**Background**

We make small gears and moulded components for household appliances, and want a finished product that several retail brands can sell. The product is a round robot vacuum with lidar navigation that also mops. It is for homes with hard floors, thin rugs and pets, where it cleans unattended, often in the dark under furniture. We plan 50,000 a year.

**Goals**

- Vacuum and mop in one pass, with 2,000 Pa of suction at the fan.
- Hold at least 500 ml of dust and 300 ml of water.
- Run two hours per charge on the quiet setting. Rated power is 30 W, from a 14.4 V pack.
- Travel at 0.25 m/s while mopping.
- Map walls 5 m away, at least four times a second.
- Cross 10 mm door sills and follow 4 mm rug edges.
- Sweep 5 mm beyond the body's side, along skirting boards.
- React to a touch of 5 N anywhere on the front half.
- Let the user empty dust and water without turning the robot over, and clear wound hair without tools.

**Constraints**

- At most 105 mm high and 365 mm across, bristles excepted; at most 4 kg with water.
- It must park on our 19 V dock. The dock's two sprung contacts are 66 mm apart, 48 mm behind the robot's foremost point, and reach 9 to 12 mm above the floor.
- Homes at 5 to 40 °C, with hair, grit and wet floors; one run a day for three years.
- IEC 60335-2-2; laser class 1 to IEC 60825-1.
- Factory cost of at most 95 US dollars.
- We have moulding, press, electronics and assembly lines and a toolroom. Suppliers nearby offer castings, machining, plating, springs, rubber, extrusions, textiles, cells and bearings.

## Design

**What the floor asks of it**

I allow 3.5 kg ready to run, or 34 N. The hardest moment is a sill with all the weight on the two drive wheels, 17 N each. Mopping is the steady load: a pad pressed with about 5 N at a wet friction of 0.6 drags with 3 N. Three years of daily runs is about 2,200 hours.

**Fitting it under the sofa**

A round body with its wheels on the diameter turns on the spot. I take 330 mm across and a top face at 76 mm, which leaves room for a lidar turret up to 95 mm.

| Choice | Taken | Rejected, and why |
|---|---|---|
| Dust and water | one cassette, pulled out at the rear | a bin lifted from the top: it breaks the top panel, and the mop still has to come off separately |
| Mapping | one spinning laser head | fixed laser units: a full circle takes several, against the cost aim |
| Roller motor | above and ahead of the roller, by belt | in line: its 38 mm comes off a 148 mm roller |
| Wheel reduction | three stages of 12:48 | two stages of 8:1: a 96-tooth gear of module 0.6 is 58 mm across and hangs 5 mm above the floor |
| Wheel and brush motors | brushed, with common gears | brushless: a driver for each motor, against the cost aim |

The cost aim settles the last row. One pinion and one cluster gear serve both wheels and both side brushes, 4 and 8 per robot.

**Wheels that keep their grip**

Each gear case is also the wheel's swing arm. It drops 25 mm under a spring, so a wheel stays down when the nose rises. The tyre is 68 mm across.

| Axis | Needed | Given |
|---|---|---|
| Wheel | 3 N of mop drag, plus rolling | 2 x 0.1 N m / 0.034 m = 5.9 N; 5,200 / 64 = 81 rpm |
| Wheel at a 10 mm sill | 17.2 N x 24.1 mm = 0.41 N m | 0.5 N m, limited by current |
| Side brush | 0.03 N m, or 0.4 N at the tips | 0.15 N m peak; 9,000 / 64 = 141 rpm |
| Roller | 0.05 N m, or 2.5 N at the bristles | 0.12 N m peak; 9,500 / 7.5 = 1,270 rpm unloaded |
| Lidar head | 0.002 N m at 300 rpm, 0.06 W | motor drawing 0.5 W; 2,400 / 5.6 = 429 rpm |

At 0.5 N m the last gear mesh carries 0.5 / 0.0144 = 35 N. Over a 3.7 mm face, with a Lewis factor near 0.3, that is about 52 MPa. Acetal yields near 65 MPa, so the current limit is essential. The axle turns in two 685 ball bearings. The inner one sits inside the wheel's dish, 2.5 mm from the tyre's middle.

Ramps of 30 degrees lead sills under the belly: two runners beside the caster, skids on the roller guard and two runners ahead of the cassette. The caster's own 9 mm radius could not take a 10 mm step.

**From the floor to the filter**

The roller lies between the wheel wells, which are 206 mm apart; housing and drive take 201 mm. The housing swings on trunnions 52 mm ahead of the roller, so 5.5 degrees lifts it 5 mm over a rug. A thin bellows joins it to the bay wall.

Blades and bristle strips have T feet in the slots of an extruded tube. Each foot reaches 1.3 mm under either lip. Glue alone would be peeled by a cord caught at the tip, where the peak torque is 6.3 N.

The blower is brushless, because brushes at 25,000 rpm would wear first. Its 44 mm impeller has a tip speed of 58 m/s; density times speed squared is 4.0 kPa, so 2,000 Pa asks for a pressure coefficient of 0.5. Exhaust leaves by a duct to the right side, away from the electronics.

**A spinning head without a wire**

The head turns on one 6804 bearing. Coils and an optical link pass through its hollow centre, which is why the motor stands 48 mm aside and drives by a round cord. Slip rings would wear and gather dust.

**Water, dust and one latch**

The cassette joins bin, tank, pump and mop. Its front meets a soft foam gasket, 3.8 mm thick and squeezed by about a third, which also takes up the latch's play. Channels in the sole fork twice, so each of the four outlets is equally far from the pump. The pump's supply crosses on two sprung contacts.

**Feeling a chair leg**

The bumper hangs on a ledge of the shell and floats 4 mm back and 3 mm to either side, limited by three pegs. Two leaf springs of 0.3 x 6 x 38 mm give 0.14 N/mm each, so full travel adds 1.1 N to their preload. The two switches face out and ahead, so a flank hit closes its own side's switch.

**Materials and tools for 50,000 a year**

That volume pays for moulds. Walls are mostly 2 to 3.5 mm, with 0.6 degrees of draft.

| Pieces | Material | Process and what it asks |
|---|---|---|
| Chassis, battery door | PC-ABS V0 | moulded; flame-retardant round the pack; slides for the chassis's side holes |
| Bumper | PC-ABS | moulded; slide for the window |
| Shell, turret, roller housing, guard, ducts, bin lid | ABS | moulded |
| Panel, bumper window | PC | moulded; the panel's cavity is polished |
| Tank, its top, sole | clear PC | moulded, welded by ultrasound |
| Gear cases and lids, wheel hubs, lidar base and rotor | PA6-GF30 | moulded; long pivot holes drilled |
| Gears, pulleys, caster roller, latch, bumper retainer | acetal | moulded |
| Tyres; roller blades | TPE; TPU | moulded, tyres over their hubs |
| Roller tube | ABS | extruded, sawn; constant section |
| Wheel axles, pivot pins, caster stem | C10C steel | cold-headed, knurled |
| Leaf springs, straps, charging pads | 301, DX51D, DC01 steel | stamped |
| Foam gaskets, prefilter, filter mesh, mop pad | foam, fabric | die-cut |
| Boards | FR4 | etched, assembled |

Motors, blower, pump, pack, bearings, belts, range finder and sensors are bought.

**Sixteen sockets on the main board**

The main board lies across the front with sockets on its edges. Leads that can reach each other's socket differ in pin count or share a pin-out. The wheel and roller leads have slack for their swing. The bumper's lead has a 100 mm loop, so it is plugged in before the bumper goes on.

**Building and opening it**

Wheel arms, roller drive, lidar and cassette are built aside. The chassis takes the roller module, arms, side drives, caster, fan, ducts and board. The shell closes on seven screws from below; bumper, brushes, battery and cassette follow. To clear hair, the user pulls off the clipped guard by a finger well, shifts the roller 7 mm and drops it out.

**Check against the brief**

- Vacuum and mop in one pass: met; roller ahead, pad behind.
- Suction: 2,000 Pa is the blower's rating; to be tested when installed. It falls below that while the controller throttles the fan under a heavy load, which leaves this need open.
- Dust and water: met, about 580 and 340 ml.
- Two hours: 43.2 Wh allows 21.6 W; the quiet setting is planned at 19 W. To be tested. Cells commonly fade to 80% within some 500 charges, which leaves 1.8 hours, so three years ask for a larger pack or a planned replacement.
- 30 W: missed at full suction. Fan input, the shaft power of roller, wheels and brushes at rated torque, and 2.5 W for lidar and pump make 31 W before motor losses. Throttling the fan when the shunts of roller and side brushes show a heavy load costs suction, so a blower that needs less for 2,000 Pa must be found.
- Speed: 0.28 m/s at 80 rpm; to be tested with a wet pad.
- Mapping: met by the module's 6 m rating, at 5 turns a second. Each of the three turret posts, 8 degrees wide, shades the laser at one bearing and the lens at another; the robot's travel fills these gaps.
- Sill: to be tested. Torque suffices, but the tyre's lugs must bite the edge; if they slip, they must be deeper. Above 11 mm a sill strikes the belly's steep rim.
- Rug edge: to be tested. The roller follows 5 mm, but the mop must also slide up the edge; if it catches, the pad's front needs a ramp like the sole's.
- Skirting: met, 100 + 72 - 165 = 7 mm against 5 mm.
- Touch of 5 N: missed at the turret, which stands 19 mm above the panel without a switch and needs a sprung mount with one, and at the panel's front edge, which stands 4 mm above the bumper, so that the bumper must rise to cover it. At the bumper: to be tested, once its springs' preload is set.
- Emptying: met, the cassette draws out to the rear. Hair: met at the roller, missed at the side brushes, whose hubs are held by a screw, and at the caster, whose clip lies inside the body. Before release, the hubs, the caster and its roller must be made to come off by hand, and tests must show that a rug's fringe doesn't pull them off. Still to be worked out are a catch for the hubs that closes without pushing the brush gear up out of reach, a catch that lets the caster's stem go from below yet leaves it free to swivel, and a seat that lets go of the roller's pin. The model doesn't have this change yet.
- Size: met, 95 mm high and about 330 mm across, rubbing strip included.
- Mass: to be tested, by weighing; the allowance is 3.5 kg.
- Dock: met, pads 66 mm apart, 48 mm behind the foremost point and 10.5 mm above the floor.
- Laser class 1: the module is so rated; its report must show this with the head stopped. IEC 60335-2-2: to be tested.
- Environment and three years: to be tested; brushed motors and acetal teeth are the doubts. The makers' brush life must be compared with 2,200 hours, and tooth fatigue worked out at 40 °C; a motor that falls short must become brushless.
- Cost: not costed; the parts list must be priced against 95 dollars before release. Common gears, brushed motors and moulded pieces serve it.

Two more weak spots stay open. Shrinkage can move the panel's far rim by about 0.56 mm against 0.3 mm of room, so a few panels will touch the shell, whose recess must be widened. A long lead can still be pulled to a distant socket of its size, which shows when another lead finds no place; unlike leads need plugs with their own key.

design.py (build123d, millimetres) builds the pieces and their assembly, and ends with product, the parts list, where each made piece names the folder of its shop programs. Its other words: bodies: what moves as one, the first standing still; joins: how the copies of a body hold; joints: a tree, each at 0 in the pose drawn; stops: copies that meet at the end of a range; couples: gears, screws, belts and cables; followers: pushed along until they touch; rolls: how it runs on the floor; springs: their two ends; cables: drawn only; order: each copy with the way it comes from, and how far; show: about six seconds of the product at work; along: threaded on before the wire is fixed; bends: pressed aside as the other moves; limbs: a latch, tab or flap that bends as part of its piece; yearly: how many are made in a year; spec: the ratings, loads, sizes and flows of such a product; drives: what moves each axis. Part 1 of 5:

FILE: design.py
"""Round robot vacuum and mop with a lidar turret. x is to the robot's right, y forward, z up."""

import math
from functools import cache

from build123d import *


# ---------------------------------------------------------------- mouldings and screws
SIDES = (-1, 1)  # left, right
DRAFT, ROUND_DRAFT = 0.6, 1  # degrees; the second for round walls that shrink onto their cores
TAPER, ROUND_TAPER = (math.tan(math.radians(a)) for a in (DRAFT, ROUND_DRAFT))
SKIN, WALL, THIN = 3.5, 2.5, 2.0  # shell, bumper and floor; inner walls; small housings
PLAY = 0.25  # between mouldings that slide
TIGHT = 0.08  # interference of a knurled or grooved pin in plastic
BOND = 0.12  # room for the adhesive in a moulded seat
BARB, BARB_RAMP = 0.8, 0.6  # a snap's hook, and the rise of the ramp by which a hand's pull frees it
BOSS, PILOT, CLEAR, SINK_D = 6.4, 2.3, 3.2, 6.3  # for 2.9 thread-forming screws
SMALL_BOSS, SMALL_PILOT, SMALL_CLEAR = 5.5, 1.7, 2.4  # for 2.2 thread-forming screws
WASHER_T = 0.8

# ---------------------------------------------------------------- body
BODY_R, TOP_Z = 165, 76
SKIRT_Z, SHOULDER_Z = 17.3, 70.6  # lower edge of the side wall; start of its chamfer
DECK_Z, DECK_TOP = 69, 72.5
RIM_R, RIM_TOP = 161.5, 73.5  # inner end of the chamfer
SKIRT_END, BUMPER_END, GAP_BEVEL = -4, 6, 3  # the gap between side wall and bumper, and the bevel on its upper corners
PANEL_R, PANEL_FLAT_R, PANEL_EDGE_Z = 160, 155, 74.6
PANEL_PEGS, PANEL_PEG_D, PANEL_PEG_FLOAT = ((0, -40), (0, 82)), 4, 0.6  # the first centres the panel; the second floats each way in a slot
BAY_X, BAY_TOP = 126, 66.6
FRONT_DECK_R, LEDGE_R, LEDGE_Z = 148.8, 155.5, 66.2  # the ledge that carries the bumper
APRON_ARC, APRON_Z = (53, 127), 39.5  # keeps dust from the board
GRILLE_Y, GRILLE_PITCH, GRILLE_SLOTS, GRILLE_W, GRILLE_ROWS, GRILLE_H = -43.2, 4.6, 6, 3, (39.5, 57), 15  # exhaust, right side
TOWERS = [(s * x, y) for x, y in ((66, 125), (152, -15), (132, -76)) for s in SIDES] + [(-74, 66)]  # shell screws
TOWER_D, TOWER_BORE, TOWER_TOP = 11.4, 7.6, 58
GUIDE_TOWERS, TOWER_FLOAT, TOWER_SLOT = (TOWERS[1], *TOWERS[4:6]), 0.55, (4, 3.4)  # these three centre the shell; each boss's float each way; each screw's slot
BUTTON_R, BUTTON_ANGLE = 120, 11.8
POWER_D, KEY_D = 19, 14.5
BUTTON_FLANGE, BUTTON_TRAVEL, BUTTON_PLAY = 1.2, 0.25, 0.3  # the play keeps the panel from holding a switch down
BUTTONS = [(BUTTON_R * math.sin(math.radians(k * BUTTON_ANGLE)), BUTTON_R * math.cos(math.radians(k * BUTTON_ANGLE)), KEY_D if k else POWER_D) for k in (-1, 0, 1)]

# ---------------------------------------------------------------- bumper
BUMPER_Z, LIP_Z, BUMPER_TOP, BUMPER_LIP_R = 17.1, 69.2, 72.2, 160.5
BUMPER_TRAVEL, BUMPER_SWAY = 4, 3  # it floats: straight back, to either side, or a share of both
BUMPER_ENDS = ((-BUMPER_SWAY, 0), (0, -BUMPER_TRAVEL), (BUMPER_SWAY, 0))
BAND_Z, WINDOW_Z, WINDOW_TOP, BAND_END, BAND_DEPTH, STRIP_PROUD = 28, 34, 56, 22, 2, 1.4
SIGHT_Z, SIGHT_TOP, SIGHT_END = 38, 52, 27  # the opening behind the window
BUMPER_BOSSES, BUMPER_BOSS_R, BUMPER_BOSS_D, BUMPER_BOSS_TOP = (8, 38, 67, 113, 142, 172), 159.6, 6, 29
BUMPER_TABS, TAB_R, TAB_W = (30, 60, 90, 120, 150), 153, 16
MULLION_R, MULLION_W = 160.2, 7.2
RETAINER_Z, RETAINER_R = 14.8, 151.6
GUIDE_PEGS, GUIDE_PEG_D = ((-151.5, 34), (151.5, 34), (0, 152.8)), 4
EYE_ANGLES, EYE_Z = (14, 24, 33, 48, 62, 90, 118, 132, 147, 156, 166), 45  # two edge and nine obstacle sensors
LEAF_T, LEAF_W, LEAF_ROOT, LEAF_BLADE, LEAF_ANGLE, LEAF_BEND_R, LEAF_FREE = 0.3, 6, 6, 38, 7.5, 2, 7
LEAF_X, LEAF_Y, LEAF_Z, LEAF_TAIL = 7, 148, 33.5, 4.5  # its screw
SIDE_SPRING_X, SIDE_SPRING_Y, SIDE_SPRING_Z, SIDE_SPRING_D, SIDE_SOCKET = 146.5, 35, 34, 5.5, 3.5  # centres it sideways
STRIKER_ANGLE, STRIKER_FACE, STRIKER_SPAN, STRIKER_GAP, BUMP_SWITCH_Z = 37, 3.4, (-5, 3), 0.6, 22  # each switch faces out and ahead, so a hit on its flank closes it alone
RECEIVER_ANGLES, RECEIVER_W, RECEIVER_R = (86.7, 93.3), 7, (155.6, 162.4)  # for the dock's two beams
STRIP_SOCKET_ANGLE = 102
SWITCH_PITCH, SWITCH_HOLE, SWITCH_T, SWITCH_HINGE, SWITCH_REACH, SWITCH_LIFT = 6.5, 2, 5.8, (-5.4, 5.3), 10.8, 12.5  # 13 x 6 microswitch

# ---------------------------------------------------------------- chassis
FLOOR_Z = 11
FLOOR_TOP, FLANGE_TOP = FLOOR_Z + SKIN, SKIRT_Z + SKIN
FLOOR_R, BOWL_R, FLANGE_R = 144, 147.5, 160.5
BAY_Y, BAY_WALL_T, RAIL_X, RAIL_END = -42.6, 2.8, 122, -96
INLET_X, INLET_Z, INLET_TOP = 33, 20, 35  # the dirt's way from the roller into the bin
PORT_TOP, BIN_PORT_TOP = 40, 38  # the same opening in the bay wall and in the bin, taller for the roller's float
CLIFFS, CLIFF_L, CLIFF_W, CLIFF_TOP, CLIFF_SOCKET = [(s * x, y) for x, y in ((33, 133), (123, 74.5)) for s in SIDES], 18, 7, 28, 5.8
PAD_X, PAD_Y, PAD_L, PAD_W, PAD_T, PAD_LEG_W, PAD_TAB = 33, 118, 18, 16, 0.5, 6, 2  # charging pads
SPEAKER_AT, SPEAKER_D, SPEAKER_Z = (-57, 33), 28, 15.5
BATTERY_AT, BATTERY_L, BATTERY_W, BATTERY_H = (-25.5, 74), 70, 38, 38  # four 18650 cells, two by two
DOOR_T, DOOR_RIB, DOOR_EAR_D, DOOR_EAR_TOP, WELL_ROOF, WELL_PLAY, CUSHION_T = 2.2, 4.5, 10, 15.4, 52.6, 1.1, 2
DOOR_SCREWS = ((2, 46.5), (-30, 35.5), (-52, 101.5), (2, 101.5))
NICHE, NICHE_ROOF = (-38, -11, 42, 60), 40  # beside the well, for the pack's plug and lead
PLUG_AT, PLUG_L, PLUG_W, PLUG_BELOW, PLUG_ABOVE, PLUG_PITCH = (-24.5, 46), 9.8, 4.4, 16, 9, 3  # Micro-Fit 3.0, three poles
SIDE_WALL_R, SIDE_WALL_ARC, SIDE_WALL_TOP, EXHAUST_SILL = 160.6, (-45, 0), 68, 29
BULKHEADS = (((-50, 110), (-22, 101)), ((-22, 101), (22, 101)), ((22, 101), (50, 110)), ((-100, 69), (-63, 69)), ((86, 69), (100, 69)))
BULKHEAD_TOP = 54
BOARD_Z, BOARD_T = 57, 1.6
BOARD_OUTLINE = ((-76, 80), (76, 80), (76, 112), (52, 121), (40, 133), (-40, 133), (-52, 121), (-76, 112))
BOARD_POSTS = ((-50, 110), (50, 110), (24, 93))
BOARD_PROPS = ((-56, 92.5), (-18, 92.5))  # pegs on the battery well, clear of the sockets' pins
RADIO_AT, RADIO_PLUG, ANTENNA_X, ANTENNA_Z, ANTENNA_L = (-35.5, 113), (-41.5, 106.7), -58, 60, 35  # the antenna is stuck to the bay wall, away from copper
KEY_BOARD = (-40, 40, 101, 127)
KEY_SOCKET = (12.5, 123.3)
KEY_BOARD_TOP, KEY_BOARD_SCREWS, TACT_H = 65.8, [(s * x, y) for x, y in ((13, 106), (36.5, 122)) for s in SIDES], 4.3
# name: (x, y, way the lead leaves, pins) of each JST PH socket on the main board; leads that reach each other's socket differ in pin count, or have the same pin-out
SOCKETS = {"left wheel": (-63, 80, 270, 7), "roller": (-49, 80, 270, 2), "speaker": (-39, 80, 270, 3), "battery": (-25, 80, 270, 8), "lidar": (-8, 80, 270, 5),
           "pump": (9, 80, 270, 2), "fan": (40, 80, 270, 4), "right wheel": (65, 80, 270, 7), "left side": (-76, 96, 180, 6), "right side": (76, 96, 0, 6),
           "left brush": (-76, 107.2, 180, 2), "right brush": (76, 107.2, 0, 2),
           "left front": (-29.5, 133, 90, 7), "bumper": (-9.5, 133, 90, 6), "buttons": (9.5, 133, 90, 6), "right front": (26.5, 133, 90, 8)}
SOCKET_PITCH, SOCKET_DEPTH, SOCKET_H = 2, 7.6, 4.8
SOCKET_SIZES = sorted({pins for *_, pins in SOCKETS.values()})

# ---------------------------------------------------------------- spur gears
MODULE, PRESSURE_ANGLE, SHIFT, BACKLASH = 0.6, 20, 0.3, 0.12
PINION_TEETH, WHEEL_TEETH, ROLLER_TEETH = 12, 48, 36
STAGE, STAGE_RATIO = MODULE * (PINION_TEETH + WHEEL_TEETH) / 2, WHEEL_TEETH / PINION_TEETH
GEAR_W, CLUSTER_L, PINION_L = 3, 7.5, 3.9
PINION_AT, CLUSTER_AT, OUTPUT_AT, OUTPUT_END = 2.1, (2.4, 6.4), 10.2, 13.9  # levels above the motor's face
BRUSH_GEAR_AT = 11.2  # clears the first cluster's pinion, which lies over its rim, at the end of both floats
CASE_R, CASE_RIM, PIN_D, PIN_BOSS, END_FLOAT = 17.7, 14.3, 2, 5, 0.2
PIN_PRESSED, PIN_SLIPS = PIN_D - TIGHT / 4, PIN_D + 0.03  # the pins' holes go through, for their lengths stray by 0.5
PIN_SLOT = PIN_D + 0.25  # in a wheel's gear lid, along the row of gears
MOTOR_SCREW, MOTOR_BOSS, BRUSH_MOTOR_L, LIDAR_MOTOR_L = 8.5, 6.4, 19.5, 12.3  # sizes 370, 500 and 300
SHAFT_D, SQUARE = 8, 5.6  # outputs to the brushes

# ---------------------------------------------------------------- wheels
TYRE_R, TYRE_W, TRACK_X, RIM_D, TREAD, LUGS = 34, 17, 115, 53, 2, 24
ARM_X, GEAR_LINE, MOTOR_END_R = 124.5, 7, 13.5  # the gear case's face; slope of its row of gears
PIVOT_Y, PIVOT_Z, PIVOT_D, SLEEVE_D, SLEEVE_X = 59, 22, 4, 9, 105
PIVOT_LUGS, LUG_T = (101.5, 141.2), 3.2
STOP_LUG, SPRING_PEG, KEEL_BOSS, EAR_R = (-19, 52.5), (52, 64.5), (27, 15.5), 3.2  # y, z
AXLE_D, AXLE_STEP_D, AXLE_END_D, AXLE_HEX, AXLE_HEAD = 5, 6, 4.5, 8, 2
WHEEL_BEARINGS, HUB_SEAT = (-9.5, -3), -9.7  # levels along the axle
WELL_X, CURB_X, WELL_REAR, WELL_FRONT, CURB_TOP = 105.5, 143.6, -37, 64.5, 28
HOOD_FRONT, HOOD_TOP, HOOD_X = 29, 71, 127.2
COVER_SCREWS = ((150.4, -30), (150.4, 6), (98.5, -33))
SPRING_X, SPRING_POST_Y, SPRING_POST_TOP, SPRING_HOOK_Z, SPRING_D, SPRING_WIRE, SPRING_SLOT_Y = 131.4, -24, 67.7, 63.7, 8, 0.8, -12
LIFT_SWITCH = (142, 26.2)
WHEEL_MOTOR_D, WHEEL_MOTOR_L, ENCODER_AT, ENCODER_T, MOTOR_TAB = 24.4, 30.8, -32.5, 1, 9

# ---------------------------------------------------------------- caster
CASTER_Y, CASTER_TRAIL, CASTER_R, CASTER_W, CASTER_PIN = 128, 7, 9, 13, 3
FORK_R, FORK_Z, FORK_TOP, FORK_HUB_Z, STEM_D, STEM_BOSS_TOP = 16.8, 13.5, 27.7, 21.5, 4, 48
THRUST_D, STEM_PLAY = 6.5, 0.5  # the fork's small thrust land and the stem's long guide let it swivel before the roller skids
CASTER_WELL_R = 18.5

# ---------------------------------------------------------------- side brushes
BRUSH_X, BRUSH_Y, BRUSH_R, BRUSH_CASE_ANGLE, BRUSH_EARS = 100, 95, 72, 15, (37.2, -21.6)
BRUSH_FACE = FLANGE_TOP + THIN + CASE_RIM  # the motor's face
HUB_Z, HUB_TOP, HUB_R, HUB_ARM_R, TUFT_Z, TUFT_W, BUNDLE_D = 3.5, 11, 11, 24, 4.5, 3, 0.8
BRUSH_ARMS, BRUSH_MOTOR_ANGLE, HUB_SCREW_Z = (0, 120, 240), 120, 5.4
BRUSH_POSE = (98, 82)  # degrees of the first arm, left and right

# ---------------------------------------------------------------- roller
ROLLER_Y, ROLLER_R, BRISTLE_R, TUBE_D, TUBE_FROM, TUBE_TO, CHEVRON = -12, 19, 20, 22, -71, 77, 5  # the bristles bend by 1 on the floor
BLADE_SLOTS, BRISTLE_SLOTS = (135, 315), (225, 45)  # degrees round the tube
FOOT_W, FOOT_T, FOOT_TOP, NECK_W, FOOT_LEAD = 5.4, 1.5, 9.3, 2.4, 1  # the T foot of blades and bristle strips; its top from the roller's axis
FOOT_PLAY, CHANNEL_WALL, PROFILE_R = 0.4, 1.5, 0.4  # the tube's T-slots, the channels that carry them in its bore, and its corners
FIN_T, CHEVRON_TRAIL = 1.6, 2  # the V lies mostly behind its slot, so that the floor lays the tips down and doesn't stub them
BRISTLE_BACK_W, BRISTLE_BACK_R, BRISTLE_TUFTS, BRISTLE_TUFT_D = 6, 13, 21, 2.4
PRONG_L, PRONG_R, PRONG_LEAD, PRONG_POINT = 8, 0.6, 1, 20  # the plugs' three-cornered prongs; length and degrees of their lead-in
SQUARE_TIP, ROLLER_SHIFT = -67.9, 7  # 6.6 of the square drive; with the guard off, the roller is shifted off it and drops out
TUNNEL_R, TUNNEL_Z, TUNNEL_FROM, TUNNEL_TO, THROAT_Y = 20.5, 6, -80, 90, -36.5
FLOAT_Y, FLOAT_Z, FLOAT_ARM_X, TRUNNION_D, CRADLE_TOP = 40, 17.5, 80, 5, 19.9
FLOAT_DROP, FLOAT_ANGLE = 2.5, 5.5  # degrees: the housing rests on the floor by its weight, and follows it 2 down and 5 up
STRAP_X, STRAP_PITCH, STRAP_W, STRAP_T = 85, 11.8, 7, 1  # closes the trunnion's cradle
ARM_ROOT = 13.5
CAP_R, CAP_FROM, CAP_L = 7.5, TUBE_TO + 4.5, 11.5
POCKET_END = CAP_FROM + CAP_L + ROLLER_SHIFT + 0.3 + THIN
CLIPS, CLIP_W, CLIP_T, CLIP_LEDGE = (-58, 58), 10, 1.4, 18.5
GUARD_T, GUARD_OPENING, OPENING_REAR, OPENING_FRONT = 2.5, 15.6, -39.6, 15
RAMP, RAMP_Y, RAMP_STOP_Y, RAMP_END = 30, 12, 18.5, 20.5  # degrees of every face that meets a sill; the guard's front
SKIDS, SKID_W, SKID_END = (-75.4, -36, 36, 75.4), 3, 26.5  # carry that ramp on into slots of the floor
RUNNER_X, RUNNER_W, RUNNER_Y = 104.2, 2.2, -36  # under the chassis: they lift the tank and its sole over a sill
NOSE_RUNNER_X, NOSE_RUNNER_Y, NOSE_RUNNER_FLAT = 20.5, 126.5, 3  # beside the caster: they lift it until it can roll onto a sill
FINGER_WELL, FINGER_WELL_TOP = (-11, 11, 10, 32), 20  # for pulling the guard off by its front
BELLOWS, BELLOWS_GAP, BELLOWS_T = (-42, 42, 14, 47), 3.7, 0.6
BELT_PITCH, BELT_TEETH, BELT_W, SMALL_PULLEY, BIG_PULLEY, BELT_CENTRES = 2, 55, 6, 16, 40, 25.86  # GT2
ROLLER_STAGE, CLUSTER_ANGLE, BELT_ANGLE = MODULE * (PINION_TEETH + ROLLER_TEETH) / 2, 125, 130
DRIVE_RIM, PULLEY_AT, PULLEY_END = 16.3, 8.4, 15
DRIVE_EARS, DRIVE_BOSSES = ((10, 22), (-30, 7)), ((13, 12), (-10, 41))  # from the roller's axis: back, up
ROLLER_MOTOR_L, ROLLER_MOTOR_SCREW, ROLLER_MOTOR_BOSS, ROLLER_MOTOR_SHAFT = 37.8, 8, 10, 2.3  # size 385

# ---------------------------------------------------------------- fan and duct
FAN_X, FAN_Y, FAN_Z, SCROLL_Z, FAN_TOP, FAN_EYE_D = 45, 50, 15.5, 23.8, 45, 28
FAN_MOUTH, MOUTH_FLANGE, OUTLET = 28, 3, (21.5, 34.5, 27, 43.5)  # behind the fan's axis; its opening, in x from that axis and in z
FAN_EARS, FAN_EAR_R, FAN_POST_TOP, GROMMET_H, EYELET_D, EYELET_L, EYELET_T = (25, 135, 230), 37.5, 20.5, 6, 4, 5.6, 0.4
DUCT_Z, DUCT_W, DUCT_REAR_TOP, DUCT_FRONT_TOP, DUCT_T, DUCT_SCREW_Y = 48, 35.6, 63.6, 59.4, 1.8, 86
SPOUT_Z = 52.4
# The exhaust duct rises from the fan, runs back over the roller, passes behind the right wheel and over the tank's corner, and drops to the grille.
EXHAUST_PLAN = ((63.5, 20), (63.5, -38.6), (81, -38.6), (81, -52), (99, -69.8), (170, -69.8), (170, -39.8), (146, -39.8), (136, -29.2), (126.5, -29.2), (122, -22.4), (102.4, -22.4), (102.4, 20))
OVER_ROLLER = ((-45, 10), (17.5, 10), (17.5, 24.5), (15.3, 30), (9.5, 36.5), (4.5, 42), (-3, 47.5), (-45, 47.5))  # y, z
OVER_WHEEL = ((-39.3, 10), (30, 10), (30, 75), (-15.4, 75), (-39, 46.2))
EXHAUST_Z, EXHAUST_WING_Z, EXHAUST_SCREW, EXHAUST_FOAM_AT = 47.5, 61.6, (95, 26), (146.4, -53.2)
DUCT_POSTS = (((FAN_X, DUCT_SCREW_Y), DUCT_Z), (EXHAUST_SCREW, EXHAUST_Z))
CONTACTS_X, CONTACT_Z, CONTACT_D, CONTACT_HEAD = (92, 99), 42, 3, 1.2  # the pump's supply

# ---------------------------------------------------------------- lidar
LIDAR_Y, TURRET_R, TURRET_TOP, TURRET_CHAMFER_Z, DISC_R, DISC_T = 26, 36.5, 95, 92.4, 33, 0.6
SLOT_Z, SLOT_TOP, POST_ANGLES, POST_SPAN = 78.5, 86.5, (90, 210, 330), 8
PANEL_HOLE_R, PANEL_BEVEL_R = 38.2, 40
TURRET_Z, TURRET_FLANGE_R, TURRET_LEGS, TURRET_LEG_R = 70.8, 42, (60, 170, 300), 38.6  # its flange stands in a recess of the deck; the left leg stands ahead of the rising roller motor
LIDAR_Z, LIDAR_SCREWS = 62.5, [(s * x, y) for x, y in ((44, 26), (22, -48)) for s in SIDES]  # from the lidar's axis
LIDAR_BEARING_Z, LIDAR_BELT_Z, LIDAR_CENTRES, LIDAR_PULLEY_D, LIDAR_RIM_D, CORD_D = 66, 67.6, 48, 10, 56, 1.5
ROTOR_Z, ROTOR_TOP, HEAD_R, HEAD_TOP = 74, 76, 31.5, 90.5
CODE_TEETH, CODE_R, CODE_T, CODE_W, CODE_TOP = 15, 21.9, 1.4, 4.6, 69.5  # the ring by which the head reads its bearing and speed
READER_W, READER_L, READER_GAP, READER_Z = 4, 6, 3, 66.2
OPTICS, OPTICS_Z, FINDER_SCREW_X, FINDER_T = ((-13, 7), (13, 10)), 82.5, 21.8, 1.2  # x and diameter of laser and lens

# ---------------------------------------------------------------- cassette: dust bin, water tank and mop
TANK_R, TANK_SLOPE, TANK_Z, TANK_RIM, TANK_TOP, TANK_CREST, TANK_T = 164, 2.5, 5, 58.4, 61.2, 66, 3
TANK_X, TANK_FRONT = 121.6, -45
WING_X, WING_FRONT, WING_TOP, WING_TIP_R = 148, -51, 15, 14
NOTCH_X, NOTCH_Y, NOTCH_TOP, NOTCH_BLEND = 42, -141, 14, 2.5
NOTCH_PEG, SOLE_BLEND = (27, -152), 1.2
SOLE_Z, TAPE_Z, MOP_T = 3, 2, 2.8  # the pad is thicker than the room under the tapes: squeezed, it takes some 5 N off the wheels' stops
LATCH_X, LATCH_Y, LATCH_Z, LATCH_H, LATCH_REAR, LATCH_FRONT, LATCH_LUG, LATCH_NOSE, LATCH_TRAVEL = 15, -154, 44, 22, 8.5, 7, 2, 2.8, 4
LATCH_GUIDE, LATCH_PLAY = 5.1, 0.1  # the well's rear face behind the spring's axis, and the lugs' play on each face
BIN_X, BIN_FRONT, BIN_REAR, PUMP_REAR = 78, -48.3, -113, -81.5
PUMP_AT, PUMP_PORTS, DRAIN_AT, NIPPLE_D, WATER_BORE = (97, -70), 4.5, (97, -96), 3.6, 1.6
OUTLETS, OUTLET_D, WATER_FORK = ((72, -92), (26, -112), (-26, -112), (-72, -92)), 4, (0, -80)
SOLE_PEGS = ((-100, -80), (50, -72))
TAPES, EDGE_TAPE_Y, EDGE_TAPE_L = ((-103, -92), (-62, -128), (0, -95), (62, -128), (103, -92)), -61, 260  # hook-and-loop
FILL_AT, FILL_D = (97, -101), 16
MOUTH = (-74.5, 74.5, -110.5, -50.5)  # the bin's opening
LID_Z, LID_TOP, LID_LAP, HINGE_Y, HINGE_Z, HINGES_X, KNUCKLE_R, KNUCKLE_W = 62.25, 64.3, 4, -119, 63.8, (-55, 55), 2.4, 8
CATCH_X, CATCH_W, CATCH_T, CATCH_Z, CATCH_BARB, CATCH_TAB = -53, 12, 1.5, 49, 1.1, 7  # keeps the lid shut
FLAP_T, FLAP_LAP, FLAP_TOP = 0.5, 2.5, 46  # keeps the dirt in when the fan stops
SPOUT_END = TANK_FRONT + 0.45  # makes up for the bay wall's draft
POCKET, POCKET_Z, POCKET_T = (-14, 72, -100, -56), 37, 1.6  # the filters' pocket
MESH_T, PREFILTER_T, HEPA_T, SEAL_W, SEAL_SQUEEZE = 0.4, 3, 10, 3, 0.75
SEAL_INSET = POCKET_T - SEAL_SQUEEZE + SEAL_W


# ================================================================ features
def polar(r, angle, centre=(0, 0)):
    return centre[0] + r * math.cos(math.radians(angle)), centre[1] + r * math.sin(math.radians(angle))


def heading(a, b):
    return math.degrees(math.atan2(b[1] - a[1], b[0] - a[0]))


def cut(*solids):
    add(list(solids), mode=Mode.SUBTRACT)


def grow(*solids):
    add(list(solids))


def keep(solid):
    add(solid, mode=Mode.INTERSECT)


def outline(corners, z, inset=0.0):
    """A closed outline through corners (x, y) or (x, y, radius), anticlockwise, drawn in by inset."""
    turns = []
    for before, here, after in zip([corners[-1], *corners[:-1]], corners, [*corners[1:], corners[0]]):
        p = Vector(here[0], here[1], z)
        a, b = (p - Vector(before[0], before[1], z)).normalized(), (Vector(after[0], after[1], z) - p).normalized()
        half = math.atan2(a.cross(b).Z, a.dot(b)) / 2
        inward = (Vector(-a.Y, a.X) + Vector(-b.Y, b.X)).normalized()
        p += inward * (inset / math.cos(half))
        r = max(here[2] - math.copysign(1, half) * inset, 0.2) if len(here) > 2 and here[2] else 0
        run = r * abs(math.tan(half))
        turns.append((p - a * run, p + inward * math.copysign(r / math.cos(half) - r, half), p + b * run, r))
    edges = []
    for (start, middle, end, r), following in zip(turns, [*turns[1:], turns[0]]):
        if r:
            edges.append(Edge.make_three_point_arc(start, middle, end))
        edges.append(Edge.make_line(end, following[0]))
    return Wire(edges)


def girdle(circles, z, inset=0.0):
    """The outline of a band drawn round circles (x, y, radius), anticlockwise."""
    ways = [heading(a, b) - math.degrees(math.acos((a[2] - b[2]) / math.dist(a[:2], b[:2]))) for a, b in zip(circles, [*circles[1:], circles[0]])]
    on = lambda c, angle: (*polar(c[2] - inset, angle, c), z)
    edges = []
    for k, c in enumerate(circles):
        span = (ways[k] - ways[k - 1]) % 360
        edges += [Edge.make_three_point_arc(on(c, ways[k - 1]), on(c, ways[k - 1] + span / 2), on(c, ways[k])), Edge.make_line(on(c, ways[k]), on(circles[(k + 1) % len(circles)], ways[k]))]
    return Wire(edges)


def drafted(shape, data, z0, z1, draft, inset):
    if not draft:
        return Solid.extrude(Face(shape(data, z0, inset)), (0, 0, z1 - z0))
    return Solid.make_loft([shape(data, z0, inset), shape(data, z1, inset + abs(z1 - z0) * math.tan(math.radians(draft)))], ruled=True)


def prism(corners, z0, z1, draft=DRAFT, inset=0.0):
    """An outline at z0, extruded to z1; it narrows on the way by its draft, or widens if that is negative."""
    return drafted(outline, list(corners), z0, z1, draft, inset)


def lobes(circles, z0, z1, draft=DRAFT, inset=0.0):
    return drafted(girdle, list(circles), z0, z1, draft, inset)


def rectangle(x0, x1, y0, y1, r=0):
    (x0, x1), (y0, y1) = sorted((x0, x1)), sorted((y0, y1))
    return [(x0, y0, r), (x1, y0, r), (x1, y1, r), (x0, y1, r)]


def block(x0, x1, y0, y1, z0, z1, draft=DRAFT, r=0, inset=0.0):
    return prism(rectangle(x0, x1, y0, y1, r), z0, z1, draft, inset)


def slab(x0, x1, y0, y1, z0, z1, r=0, inset=0.0):
    return block(x0, x1, y0, y1, z0, z1, 0, r, inset)


def wedge(foot, z0, head, z1):
    """A loft from one rectangle (x0, x1, y0, y1) to another."""
    return Solid.make_loft([outline(rectangle(*foot), z0), outline(rectangle(*head), z1)], ruled=True)


def about(at, length, width):
    return at[0] - length / 2, at[0] + length / 2, at[1] - width / 2, at[1] + width / 2


def bar(a, b, width, z0, z1, draft=0):
    """A round-ended rib or slot from a to b."""
    return lobes([(*a[:2], width / 2), (*b[:2], width / 2)], z0, z1, draft)


def turned(profile, at=(0, 0), arc=(0, 360)):
    """A profile of (radius, z) points revolved about the upright through at."""
    face = Face(Wire.make_polygon([(*polar(r, arc[0], at), z) for r, z in profile]))
    return Solid.revolve(face, arc[1] - arc[0], Axis((at[0], at[1], 0), (0, 0, 1)))


def post(at, d, z0, z1, draft=DRAFT):
    """A round post, d across at z0, that narrows toward z1."""
    return turned([(0, z0), (d / 2, z0), (d / 2 - abs(z1 - z0) * math.tan(math.radians(draft)), z1), (0, z1)], at)


def disc(at, d, z0, z1):
    return post(at, d, z0, z1, 0)


def boss(at, d, root, tip):
    """A screw boss, d across at its tip."""
    return post(at, d, tip, root, -DRAFT)


def bore(at, d, mouth, end, lead=0.3, taper=0.0):
    """A hole with a lead-in chamfer at its mouth."""
    return turned([(0, mouth), (d / 2 + lead, mouth), (d / 2, mouth + math.copysign(lead, end - mouth)), (d / 2 - abs(end - mouth) * taper, end), (0, end)], at)


def cored(at, d, mouth, end):
    """A hole with draft, d across where a screw's thread grips it."""
    return bore(at, d + 0.1, mouth, end, taper=TAPER)


def radial_slot(at, length, width, mouth, end, lead=0.3):
    """A slot with a lead-in chamfer; it points at the piece's origin, and takes up the scatter of a moulding's shrinkage."""
    ends = [polar(s * (length - width) / 2, heading((0, 0), at), at) for s in SIDES]
    slot = bar(*ends, width, mouth, end)
    return slot + bar(*ends, width + 2 * lead, mouth, mouth + math.copysign(lead, end - mouth), 45) if lead else slot


def peg(at, d, root, tip, lead=0.3):
    return turned([(0, root), (d / 2, root), (d / 2, tip - math.copysign(lead, tip - root)), (d / 2 - lead, tip), (0, tip)], at)


def tube(outer, inner, z0, z1, at=(0, 0)):
    return turned([(inner / 2, z0), (outer / 2, z0), (outer / 2, z1), (inner / 2, z1)], at)


def rod(a, b, d):
    way = Vector(b) - Vector(a)
    return Solid.make_cylinder(d / 2, way.length, Plane(origin=a, z_dir=way))


def across(corners, x0, x1):
    """An outline of (y, z) corners, extruded along x."""
    return Plane.YZ * prism(corners, x0, x1, 0)


def arch(y, z, r, foot, x0, x1):
    """A vault along x, of radius r about (y, z), whose drafted sides run down to foot."""
    spring = polar(r, DRAFT)
    left, right, out = (x0, y - spring[0], z + spring[1]), (x0, y + spring[0], z + spring[1]), spring[0] + (z + spring[1] - foot) * TAPER
    edges = [Edge.make_three_point_arc(right, (x0, y, z + r), left), *Wire.make_polygon([left, (x0, y - out, foot), (x0, y + out, foot), right], close=False).edges()]
    return Solid.extrude(Face(Wire(edges)), (x1 - x0, 0, 0))


def spun(shape, angle):
    return shape.rotate(Axis.Z, angle)


def handed(part, side):
    """The piece for the right side as it is, or its mirror image for the left."""
    if side > 0:
        return part
    with BuildPart() as left:
        add(part)
        mirror(about=Plane.YZ, mode=Mode.REPLACE)
    return left.part


def frame(origin, way=(0, 0, 1), x_way=None):
    """The place of a piece whose own z points along way."""
    return Plane(origin=origin, x_dir=x_way, z_dir=way).location


# ================================================================ top shell, panel and buttons
def wall_r(z):
    """The outer radius of side wall and bumper."""
    return BODY_R - (z - SKIRT_Z) * TAPER


def wall_cone(inset, z0, z1):
    return turned([(0, z0), (wall_r(z0) - inset, z0), (wall_r(z1) - inset, z1), (0, z1)])


def bay_cut():
    return block(-BAY_X, BAY_X, -BODY_R - 5, BAY_Y, BAY_TOP, SKIRT_Z - 1, -DRAFT)


def gap_bevel(end, way):
    """Takes the upper corner off the side wall or the bumper, which runs along way from y = end."""
    corner = [(end - way, SHOULDER_Z), (end, SHOULDER_Z), (end + way * GAP_BEVEL, SHOULDER_Z + GAP_BEVEL), (end - way, SHOULDER_Z + GAP_BEVEL)]
    return across(corner[::way], -BODY_R - 5, BODY_R + 5)


def grille_slots():
    return [slab(BAY_X, BODY_R + 1, *about((GRILLE_Y - k * GRILLE_PITCH, z), GRILLE_W, GRILLE_H)) for k in range(GRILLE_SLOTS) for z in GRILLE_ROWS]


@cache
def make_top_shell():
    far, baffle_r, lidar = BODY_R + 5, BUMPER_LIP_R - BUMPER_SWAY - 0.3, [(x, y + LIDAR_Y) for x, y in LIDAR_SCREWS]
    with BuildPart() as shell:
        add(turned([(0, DECK_Z), (wall_r(DECK_Z) - SKIN, DECK_Z), (BODY_R - SKIN, SKIRT_Z), (BODY_R, SKIRT_Z), (wall_r(SHOULDER_Z), SHOULDER_Z), (RIM_R, RIM_TOP), (PANEL_R + 0.3, RIM_TOP), (PANEL_R + 0.3, DECK_TOP), (0, DECK_TOP)]))
        keep(block(-far, far, -far, SKIRT_END, DECK_Z, SKIRT_Z) + block(-far, far, -far, SKIRT_END, DECK_Z, RIM_TOP))
        cut(bay_cut(), gap_bevel(SKIRT_END, -1) - disc((0, 0), 2 * PANEL_R, SHOULDER_Z, TOP_Z), *grille_slots())
        grow(post((0, 0), 2 * FRONT_DECK_R, DECK_Z, DECK_TOP), post((0, 0), 2 * baffle_r, DECK_Z, DECK_TOP) & block(-far, far, SKIRT_END - 5, 2 * BUMPER_END, DECK_Z, DECK_TOP))
        add(turned([(FRONT_DECK_R - WALL, DECK_Z), (FRONT_DECK_R - WALL, LEDGE_Z), (LEDGE_R, LEDGE_Z), (LEDGE_R, DECK_Z)], arc=(25, 155)))
        add(turned([(FRONT_DECK_R - 1.2, LEDGE_Z), (FRONT_DECK_R - 0.9, APRON_Z), (FRONT_DECK_R + 1.7, APRON_Z), (FRONT_DECK_R + 2, LEDGE_Z)], arc=APRON_ARC))
        for s in SIDES:
            add(block(s * (baffle_r - 2.8), s * (baffle_r - 0.4), SKIRT_END - 4, 2 * BUMPER_END - 1, DECK_Z, FLANGE_TOP + 0.4))  # baffle behind the bumper's gap
            add(block(s * RAIL_X, s * (RAIL_X + THIN), RAIL_END + 6, BAY_Y - 2 if s < 0 else EXHAUST_PLAN[4][1] - 0.5, DECK_Z, TANK_TOP + PLAY))  # keeps the cassette down
        chord = lambda u: math.sqrt(LEDGE_R**2 - u * u)
        ribs = [(x - 1, x + 1, -chord(x), BAY_Y - 2) for x in range(-110, 111, 20)] + [(-min(chord(y), RAIL_X + 1), min(chord(y), RAIL_X + 1), y - 1, y + 1) for y in range(-50, -140, -20)]
        ribs += [(s * x - 1, s * x + 1, 36 if s < 0 else BAY_Y + 6, chord(x) - 16) for s in SIDES for x in (56, 76, 96)] + [(-97, 97, y - 1, y + 1) for y in (72, 92)]
        exhaust = prism(EXHAUST_PLAN, BAY_TOP, DECK_Z, 0, -1.5)
        grow(*[part for rib in ribs for part in (slab(*rib, BAY_TOP + 0.2, DECK_Z) - exhaust).solids()])
        grow(*[boss(at, BOSS, DECK_Z, TOWER_TOP) for at in TOWERS], *[boss(at, SMALL_BOSS, DECK_Z, LIDAR_Z + THIN) for at in lidar], *[boss(at, SMALL_BOSS, DECK_Z, KEY_BOARD_TOP) for at in KEY_BOARD_SCREWS])
        cut(*[cored(at, PILOT, TOWER_TOP, DECK_TOP) for at in TOWERS], *[cored(at, SMALL_PILOT, LIDAR_Z + THIN, DECK_TOP) for at in lidar], *[cored(at, SMALL_PILOT, KEY_BOARD_TOP, DECK_TOP) for at in KEY_BOARD_SCREWS])
        cut(disc((0, LIDAR_Y), 2 * (TURRET_R - 1.5), DECK_Z, DECK_TOP), bore((0, LIDAR_Y), 2 * (TURRET_FLANGE_R + PLAY), DECK_TOP, TURRET_Z))  # the deck carries the turret
        cut(*[disc((x, y), d + 2 * BUTTON_FLANGE + 0.6, DECK_Z, DECK_TOP) for x, y, d in BUTTONS], bore(PANEL_PEGS[0], PANEL_PEG_D + 0.2, DECK_TOP, DECK_Z))
        cut(radial_slot(PANEL_PEGS[1], PANEL_PEG_D + 2 * PANEL_PEG_FLOAT, PANEL_PEG_D + 0.2, DECK_TOP, DECK_Z))
        cut(*[slab(s * (WELL_X - 3), s * (HOOD_X + 0.6), -22, HOOD_FRONT - 6, DECK_Z, DECK_TOP, 2) for s in SIDES], *[disc((s * SPRING_X, SPRING_POST_Y), 12, DECK_Z, DECK_TOP) for s in SIDES])  # room for the wheel covers
        cut(disc((0, LIDAR_Y - LIDAR_CENTRES), 14, DECK_Z, DECK_TOP), *[bar(*[polar(r, a, (0, LIDAR_Y)) for r in (HEAD_R, TURRET_LEG_R)], SMALL_BOSS + 0.7, DECK_Z, DECK_TOP) for a in TURRET_LEGS])  # and for the lidar
    return shell.part


@cache
def make_top_panel():
    with BuildPart() as panel:
        add(turned([(0, DECK_TOP), (PANEL_R, DECK_TOP), (PANEL_R, PANEL_EDGE_Z), (PANEL_FLAT_R, TOP_Z), (0, TOP_Z)]))
        cut(turned([(0, DECK_TOP), (PANEL_HOLE_R, DECK_TOP), (PANEL_HOLE_R, PANEL_EDGE_Z), (PANEL_BEVEL_R, TOP_Z), (0, TOP_Z)], (0, LIDAR_Y)), *[bore((x, y), d, TOP_Z, DECK_TOP) for x, y, d in BUTTONS])
        grow(*[peg(at, PANEL_PEG_D, DECK_TOP, DECK_Z) for at in PANEL_PEGS])
    return panel.part


def button(hole):
    """The top lies at z = 0; the stem stands on the switch, and the flange keeps the cap under the panel."""
    r, under, stem = hole / 2 - 0.2, DECK_TOP - TOP_Z - BUTTON_PLAY, KEY_BOARD_TOP + TACT_H - TOP_Z
    with BuildPart() as cap:
        add(turned([(0, 0), (0, stem), (1.4, stem), (1.5, -1.6), (r - 1.6, -1.6), (r - 1.5, under - 1.1), (r + BUTTON_FLANGE, under - 1.1), (r + BUTTON_FLANGE, under), (r, under), (r + under * ROUND_TAPER, -0.3), (r - 0.35, 0)]))
    return cap.part


@cache
def make_power_button():
    return button(POWER_D)


@cache
def make_side_button():
    return button(KEY_D)


# ================================================================ bumper
def ahead(y, draft=0):
    return block(-BODY_R - 5, BODY_R + 5, y, BODY_R + 5, TOP_Z, 0, draft)


def band(z0, z1, deep, proud, end):
    """A ring let into the bumper's face, from y = end round the front; its edges slope for the slide."""
    slope = 0.15 * (deep + proud)
    return turned([(wall_r(z0) - deep, z0), (wall_r(z0) + proud, z0 - slope), (wall_r(z1) + proud, z1 + slope), (wall_r(z1) - deep, z1)], arc=(0, 180)) & ahead(end)


def mullion(angle, reach=0.0):
    """The rib from a retainer boss up to the lip; reach carries it inward."""
    h, w, r = (LIP_Z - BUMPER_BOSS_TOP + 1) * TAPER, MULLION_W / 2, wall_r(LIP_Z) - SKIN + 0.6
    return spun(wedge((MULLION_R - h - reach, r + h, h - w, w - h), BUMPER_BOSS_TOP - 1, (MULLION_R - reach, r, -w, w), LIP_Z), angle)

def striker_place():
    """On the right-hand boss nearest the nose; x points the way that the switch faces."""
    return Location((*polar(BUMPER_BOSS_R, BUMPER_BOSSES[2]), 0), (0, 0, STRIKER_ANGLE))


def striker(s, z, draft=DRAFT):
    """The flat on that boss which presses the switch's lever."""
    return handed(striker_place() * block(-STRIKER_FACE, -0.5, *STRIKER_SPAN, BUMPER_BOSS_TOP, z, draft), s)


def bumper_room():
    return post((0, 0), 2 * (wall_r(LIP_Z) - SKIN), LIP_Z, BUMPER_Z, -ROUND_DRAFT)


@cache
def make_bumper():
    with BuildPart() as bumper:
        add(turned([(BUMPER_LIP_R, BUMPER_Z), (wall_r(BUMPER_Z), BUMPER_Z), (wall_r(SHOULDER_Z), SHOULDER_Z), (RIM_R + 1.3, BUMPER_TOP), (BUMPER_LIP_R, BUMPER_TOP)], arc=(0, 180)))
        cut(bumper_room())
        keep(ahead(BUMPER_END, DRAFT))
        cut(gap_bevel(BUMPER_END + (TOP_Z - SHOULDER_Z) * TAPER, 1))
        grow(*[mullion(a) for a in BUMPER_BOSSES], *[post(polar(BUMPER_BOSS_R, a), BUMPER_BOSS_D + 0.2, BUMPER_BOSS_TOP, BUMPER_Z) for a in BUMPER_BOSSES])
        grow(*[striker(s, BUMPER_Z) for s in SIDES])
        grow(*[spun(slab(TAB_R, BUMPER_LIP_R + 0.6, -TAB_W / 2, TAB_W / 2, LIP_Z, BUMPER_TOP, 0.5), a) for a in BUMPER_TABS])
        cut(band(BAND_Z, WINDOW_TOP, BAND_DEPTH, 1, BAND_END))
        cut(band(SIGHT_Z, SIGHT_TOP, SKIN, 1, SIGHT_END) - bumper_room())
        cut(*[cored(polar(BUMPER_BOSS_R, a), PILOT, BUMPER_Z, BUMPER_BOSS_TOP - THIN) for a in BUMPER_BOSSES])
    return bumper.part


@cache
def make_bumper_window():
    """A thin arc with the bumper's taper, moulded on edge."""
    with BuildPart() as window:
        add(turned([(wall_r(WINDOW_Z) - BAND_DEPTH, WINDOW_Z), (wall_r(WINDOW_Z), WINDOW_Z), (wall_r(WINDOW_TOP), WINDOW_TOP - 0.1), (wall_r(WINDOW_TOP) - BAND_DEPTH, WINDOW_TOP - 0.1)], arc=(0, 180)))
        keep(ahead(BAND_END + 0.4, DRAFT))
    return window.part


@cache
def make_rubbing_strip():
    low, high = BAND_Z + 0.1, WINDOW_Z - 0.2
    with BuildPart() as strip:
        add(turned([(wall_r(low) - BAND_DEPTH, low), (wall_r(low), low), (wall_r(low) + STRIP_PROUD, low + 1), (wall_r(high) + STRIP_PROUD, high - 1), (wall_r(high), high), (wall_r(high) - BAND_DEPTH, high)], arc=(0, 180)))
        keep(ahead(BAND_END + 0.2))
    return strip.part


@cache
def make_bumper_retainer():
    with BuildPart() as retainer:
        add(turned([(RETAINER_R, RETAINER_Z), (BODY_R - 1, RETAINER_Z), (BODY_R, RETAINER_Z + 1), (BODY_R, BUMPER_Z), (RETAINER_R, BUMPER_Z)], arc=(0, 180)))
        keep(ahead(BUMPER_END + 0.6))
        cut(*[bore(polar(BUMPER_BOSS_R, a), CLEAR, RETAINER_Z, BUMPER_Z, (SINK_D - CLEAR) / 2) for a in BUMPER_BOSSES])
        for x, y in GUIDE_PEGS:  # three-cornered windows, in which the pegs of the chassis end the bumper's float
            cut(lobes([(x - u, y - v, GUIDE_PEG_D / 2 + 0.02) for u, v in BUMPER_ENDS], RETAINER_Z, BUMPER_Z, 0))
        cut(slab(*about((0, RETAINER_R), 2 * BUMPER_SWAY + GUIDE_PEG_D, 2.4), RETAINER_Z, BUMPER_Z))
    return retainer.part


@cache
def make_leaf_spring():
    """The root lies on z = 0 with its hole at the origin; the blade rises along +x."""
    a = math.radians(LEAF_ANGLE)
    centre = (LEAF_ROOT, LEAF_BEND_R + LEAF_T)
    arc = lambda r, share: (centre[0] + r * math.sin(a * share), centre[1] - r * math.cos(a * share))
    tip = lambda r: polar(LEAF_BLADE, LEAF_ANGLE, arc(r, 1))
    with BuildPart() as leaf:
        with BuildSketch(Plane.XZ):
            with BuildLine():
                for r in (LEAF_BEND_R, LEAF_BEND_R + LEAF_T):
                    Line((-LEAF_TAIL, centre[1] - r), arc(r, 0))
                    ThreePointArc(arc(r, 0), arc(r, 0.5), arc(r, 1))
                    Line(arc(r, 1), tip(r))
                Line((-LEAF_TAIL, 0), (-LEAF_TAIL, LEAF_T))
                Line(tip(LEAF_BEND_R), tip(LEAF_BEND_R + LEAF_T))
            make_face()
        extrude(amount=LEAF_W / 2, both=True)
        Hole(SMALL_CLEAR / 2)
    return leaf.part


SIDE_SPRING = dict(outer=SIDE_SPRING_D, wire=0.4, length=10.6)


@cache
def make_side_spring():
    return coil(**SIDE_SPRING)


def receiver_body():
    return slab(*RECEIVER_R, -RECEIVER_W / 2, RECEIVER_W / 2, EYE_Z - RECEIVER_W / 2, EYE_Z + RECEIVER_W / 2)


@cache
def make_dock_receiver():
    """Looks along x through a narrow tunnel, so that it sees one of the dock's two beams at a time."""
    with BuildPart() as receiver:
        add(receiver_body())
        cut(slab(RECEIVER_R[1] - 4, RECEIVER_R[1], -1, 1, EYE_Z - 2.2, EYE_Z + 2.2))
    return receiver.part


STRIP_R = MULLION_R - (LIP_Z - EYE_Z) * TAPER


@cache
def make_sensor_strip():
    r = STRIP_R
    with BuildPart() as strip:
        add(turned([(r - 0.6, EYE_Z - 5), (r - 0.05, EYE_Z - 5), (r + 0.05, EYE_Z + 5), (r - 0.6, EYE_Z + 5)], arc=(BUMPER_BOSSES[0] - 1, BUMPER_BOSSES[-1] + 1)))
        grow(*[spun(rod((r - 0.3, y, EYE_Z), (r + 2.2, y, EYE_Z), 3), a) for a in EYE_ANGLES for y in (-2.2, 2.2)])  # emitter and receiver
        add(spun(slab(r - 3.5, r - 0.4, -4, 4, EYE_Z - 1, EYE_Z + 4), STRIP_SOCKET_ANGLE))  # JST SH socket, plugged from above
        cut(*[spun(receiver_body(), a) for a in RECEIVER_ANGLES])
    return strip.part


# ================================================================ turret
def turret_r(z):
    return TURRET_R + (TURRET_CHAMFER_Z - z) * ROUND_TAPER


def turret_room():
    roof = TURRET_TOP - DISC_T - THIN
    return turned([(0, TURRET_Z), (turret_r(TURRET_Z) - THIN, TURRET_Z), (turret_r(roof - 1.6) - THIN, roof - 1.6), (DISC_R - 0.4, roof), (0, roof)])


@cache
def make_turret():
    with BuildPart() as window:
        add(turned([(TURRET_R - 4, SLOT_Z), (TURRET_R + 2, SLOT_Z - 0.3), (TURRET_R + 2, SLOT_TOP + 0.3), (TURRET_R - 4, SLOT_TOP)], arc=(POST_SPAN / 2, 120 - POST_SPAN / 2)))
        fillet([e for e in window.edges().filter_by(GeomType.LINE) if e.bounding_box().size.Z < 1], 1.8)
    with BuildPart() as turret:
        add(turned([(0, TURRET_Z), (turret_r(TURRET_Z), TURRET_Z), (TURRET_R, TURRET_CHAMFER_Z), (DISC_R + 0.6, TURRET_TOP), (DISC_R + 0.1, TURRET_TOP), (DISC_R + 0.1, TURRET_TOP - DISC_T), (0, TURRET_TOP - DISC_T)]))
        legs = [polar(TURRET_LEG_R, a) for a in TURRET_LEGS]
        grow(*[post(at, SMALL_BOSS + 0.2, TURRET_Z, LIDAR_Z + THIN) for at in legs], disc((0, 0), 2 * TURRET_FLANGE_R, TURRET_Z, DECK_TOP - 0.1))
        cut(turret_room(), *[spun(window.part, a) for a in POST_ANGLES], *[cored(at, SMALL_PILOT, LIDAR_Z + THIN, DECK_TOP - 1.5) for at in legs])
    return turret.part


@cache
def make_trim_disc():
    with BuildPart() as trim:
        with BuildSketch():
            Circle(DISC_R)
        extrude(amount=DISC_T)
    return trim.part


# ================================================================ cassette
def tank_r(z):
    return TANK_R - (TANK_CREST - z) * math.tan(math.radians(TANK_SLOPE))


def tank_cone(inset=0.0, z0=0, z1=TOP_Z):
    return turned([(0, z0), (tank_r(z0) - inset, z0), (tank_r(z1) - inset, z1), (0, z1)])


def wing_plan():
    return rectangle(-WING_X, WING_X, -BODY_R - 20, WING_FRONT, WING_TIP_R)


def pump_ports():
    """Inlet and outlet."""
    return [(PUMP_AT[0], PUMP_AT[1] + s * PUMP_PORTS) for s in SIDES]


def tank_rooms():
    """Dust bin, dry pocket of the pump, water tank."""
    floor, far, x, front, part = TANK_Z + TANK_T, -BODY_R - 5, TANK_X - 3.5, BIN_FRONT, 3.2
    inside, latch_x, latch_y = tank_cone(TANK_T), LATCH_X + LATCH_LUG + TANK_T, LATCH_Y + LATCH_FRONT + TANK_T + 0.3
    water = [(-x, far), (x, far), (x, PUMP_REAR - part, 2), (BIN_X + part, PUMP_REAR - part, 2), (BIN_X + part, BIN_REAR - part, 4), (-x, BIN_REAR - part)]
    water = prism(water, floor, TANK_RIM, -DRAFT) & inside
    water -= [block(-latch_x - 0.2, latch_x + 0.2, far, latch_y, floor, TANK_RIM + 1, r=2), block(-NOTCH_X - TANK_T, NOTCH_X + TANK_T, far, NOTCH_Y + TANK_T, floor - 1, NOTCH_TOP + TANK_T, r=5)]
    return block(-x, BIN_X, BIN_REAR, front, floor, TANK_RIM, -DRAFT, 2) & inside, block(BIN_X + part, x, PUMP_REAR, front, floor, TANK_RIM, -DRAFT, 2), water


def tank_front_openings(y0, y1):
    return [slab(-INLET_X, INLET_X, y0, y1, INLET_Z, BIN_PORT_TOP), *[rod((x, y0, CONTACT_Z), (x, y1, CONTACT_Z), CONTACT_D - TIGHT / 4) for x in CONTACTS_X],
            slab(CATCH_X - CATCH_W / 2 - 0.5, CATCH_X + CATCH_W / 2 + 0.5, TANK_FRONT - CATCH_BARB - 0.3, y1, CATCH_Z - 2 * CATCH_TAB, CATCH_Z)]


def latch_well():
    """Its flat faces guide the latch's lugs, which have the same taper, so that the nose can't rock back."""
    x, z0 = LATCH_X + LATCH_LUG + PLAY, NOTCH_TOP + TANK_T
    return block(-x, x, LATCH_Y - LATCH_GUIDE, LATCH_Y + LATCH_FRONT + LATCH_PLAY, z0, TANK_RIM, -DRAFT, inset=(LATCH_Z - z0) * TAPER)


def notch_corners(part):
    """The two upright edges where the finger notch meets the face."""
    upright = [edge for edge in part.edges() if edge.bounding_box().size.Z > 1 > edge.bounding_box().size.Y]
    return [edge for edge in upright if abs(abs(edge.center().X) - NOTCH_X) < 0.2 and edge.center().Y < NOTCH_Y - 10 and edge.center().Z < NOTCH_TOP]


@cache
def make_tank():
    floor, far, lean = TANK_Z + TANK_T, -BODY_R - 5, (TANK_RIM - TANK_Z) * TAPER
    with BuildPart() as tank:
        add(prism(wing_plan(), TANK_Z, WING_TOP) & tank_cone())  # the wings that spread the mop
        cut(prism(wing_plan(), floor, WING_TOP, -DRAFT, THIN) & tank_cone(TANK_T))
        add(wedge((-TANK_X, TANK_X, far, TANK_FRONT), TANK_Z, (lean - TANK_X, TANK_X - lean, far, TANK_FRONT), TANK_RIM) & tank_cone())
        add((tank_cone() - tank_cone(TANK_T)) & block(0.1 - BAY_X, BAY_X - 0.1, far, RAIL_END + 10, TANK_Z, TANK_RIM))  # the face fills the bay's width
        cut(*tank_rooms(), block(-NOTCH_X, NOTCH_X, far, NOTCH_Y, TANK_Z, NOTCH_TOP, r=3), *tank_front_openings(TANK_FRONT - 4, TANK_FRONT + 1))
        fillet(notch_corners(tank), NOTCH_BLEND)
        cut(latch_well())
        grow(*[post((s * NOTCH_PEG[0], NOTCH_PEG[1]), 2.6, NOTCH_TOP + 1, NOTCH_TOP + 8) for s in SIDES])
        cut(block(-LATCH_X - 0.2, LATCH_X + 0.2, far, LATCH_Y, LATCH_Z - LATCH_TRAVEL, TANK_RIM, -DRAFT))
        cut(block(FAN_X - DUCT_W / 2 - 0.2, FAN_X + DUCT_W / 2 + 0.2, TANK_FRONT - 4, TANK_FRONT + 1, SPOUT_Z - POCKET_T - 0.3, TANK_RIM, -DRAFT))
        grow(post((0, LATCH_Y), 4.4, NOTCH_TOP + 1, NOTCH_TOP + 8), *[post(at, NIPPLE_D + 0.1, floor, floor + 6) for at in pump_ports()])
        cut(*[disc(at, WATER_BORE, TANK_Z, floor + 6) for at in pump_ports()], *[disc(at, 3.2, TANK_Z, TANK_Z + 1.1) for at in SOLE_PEGS])
        cut(*[disc(polar(2.4, a, DRAIN_AT), 1.2, TANK_Z, floor) for a in range(0, 360, 90)])  # strainer
    return tank.part


def hinge_bore(s, reach=0.0):
    """The hinge pin's closed bearings; their core pin also pierces the crest"""
    return rod((HINGES_X[s > 0] - s * (KNUCKLE_W + 1), HINGE_Y, HINGE_Z), (s * (BAY_X + reach), HINGE_Y, HINGE_Z), PIN_D + 0.15)


@cache
def make_tank_top():
    far, x, r = -BODY_R - 5, BAY_X - 0.5, tank_r(TANK_RIM)
    with BuildPart() as top:
        add(turned([(0, TANK_RIM), (r, TANK_RIM), (r - 0.1, TANK_CREST - 0.4), (r - 0.5, TANK_CREST), (r - THIN + 0.1, TANK_CREST), (r - THIN, TANK_TOP), (0, TANK_TOP)]))
        keep(block(-x, x, far, TANK_FRONT, TANK_RIM, TANK_CREST))
        r -= TANK_T + 0.2
        grow(*[turned([(r - 1.2, TANK_RIM), (r - 1.1, TANK_RIM - THIN), (r - 0.2, TANK_RIM - THIN), (r, TANK_RIM)], arc=arc) for arc in ((230, 260), (280, 310))])  # tongues that place it for welding
        add(post(PUMP_AT, 15.8, TANK_RIM, TANK_RIM - 6) - post(PUMP_AT, 12.3, TANK_RIM, TANK_RIM - 6, -DRAFT))  # holds the pump's motor
        for hinge in HINGES_X:
            grow(*[block(hinge + s * (KNUCKLE_W / 2 + 0.2), hinge + s * KNUCKLE_W, HINGE_Y - KNUCKLE_R - 0.4, HINGE_Y + KNUCKLE_R + 0.4, TANK_TOP, HINGE_Z + KNUCKLE_R) for s in SIDES])
        cut(slab(*MOUTH, TANK_RIM, TANK_TOP, 2), slab(FAN_X - DUCT_W / 2 - 0.3, FAN_X + DUCT_W / 2 + 0.3, MOUTH[3] - 1, 0, TANK_RIM, TANK_TOP), bore(FILL_AT, FILL_D, TANK_TOP, TANK_RIM), *map(hinge_bore, SIDES))
        cut(block(-LATCH_X - PLAY, LATCH_X + PLAY, far, LATCH_Y + LATCH_FRONT + PLAY, TANK_RIM, TANK_CREST, -DRAFT))
    return top.part


def mop_plan(spread):
    """The outline of the wings, grown by spread."""
    r, tip, y = tank_r(TANK_Z) + spread, WING_TIP_R + spread, WING_FRONT - WING_TIP_R
    x = math.sqrt((r - tip) ** 2 - y * y)
    turn = heading((0, 0), (x, y))
    right = [polar(tip, a, (x, y)) for a in (turn, (turn + 90) / 2, 90)]
    left = [(-u, v) for u, v in right[::-1]]
    return Face(Wire([Edge.make_three_point_arc(*right), Edge.make_line(right[2], left[0]), Edge.make_three_point_arc(*left), Edge.make_three_point_arc(left[2], (0, -r), right[0])]))
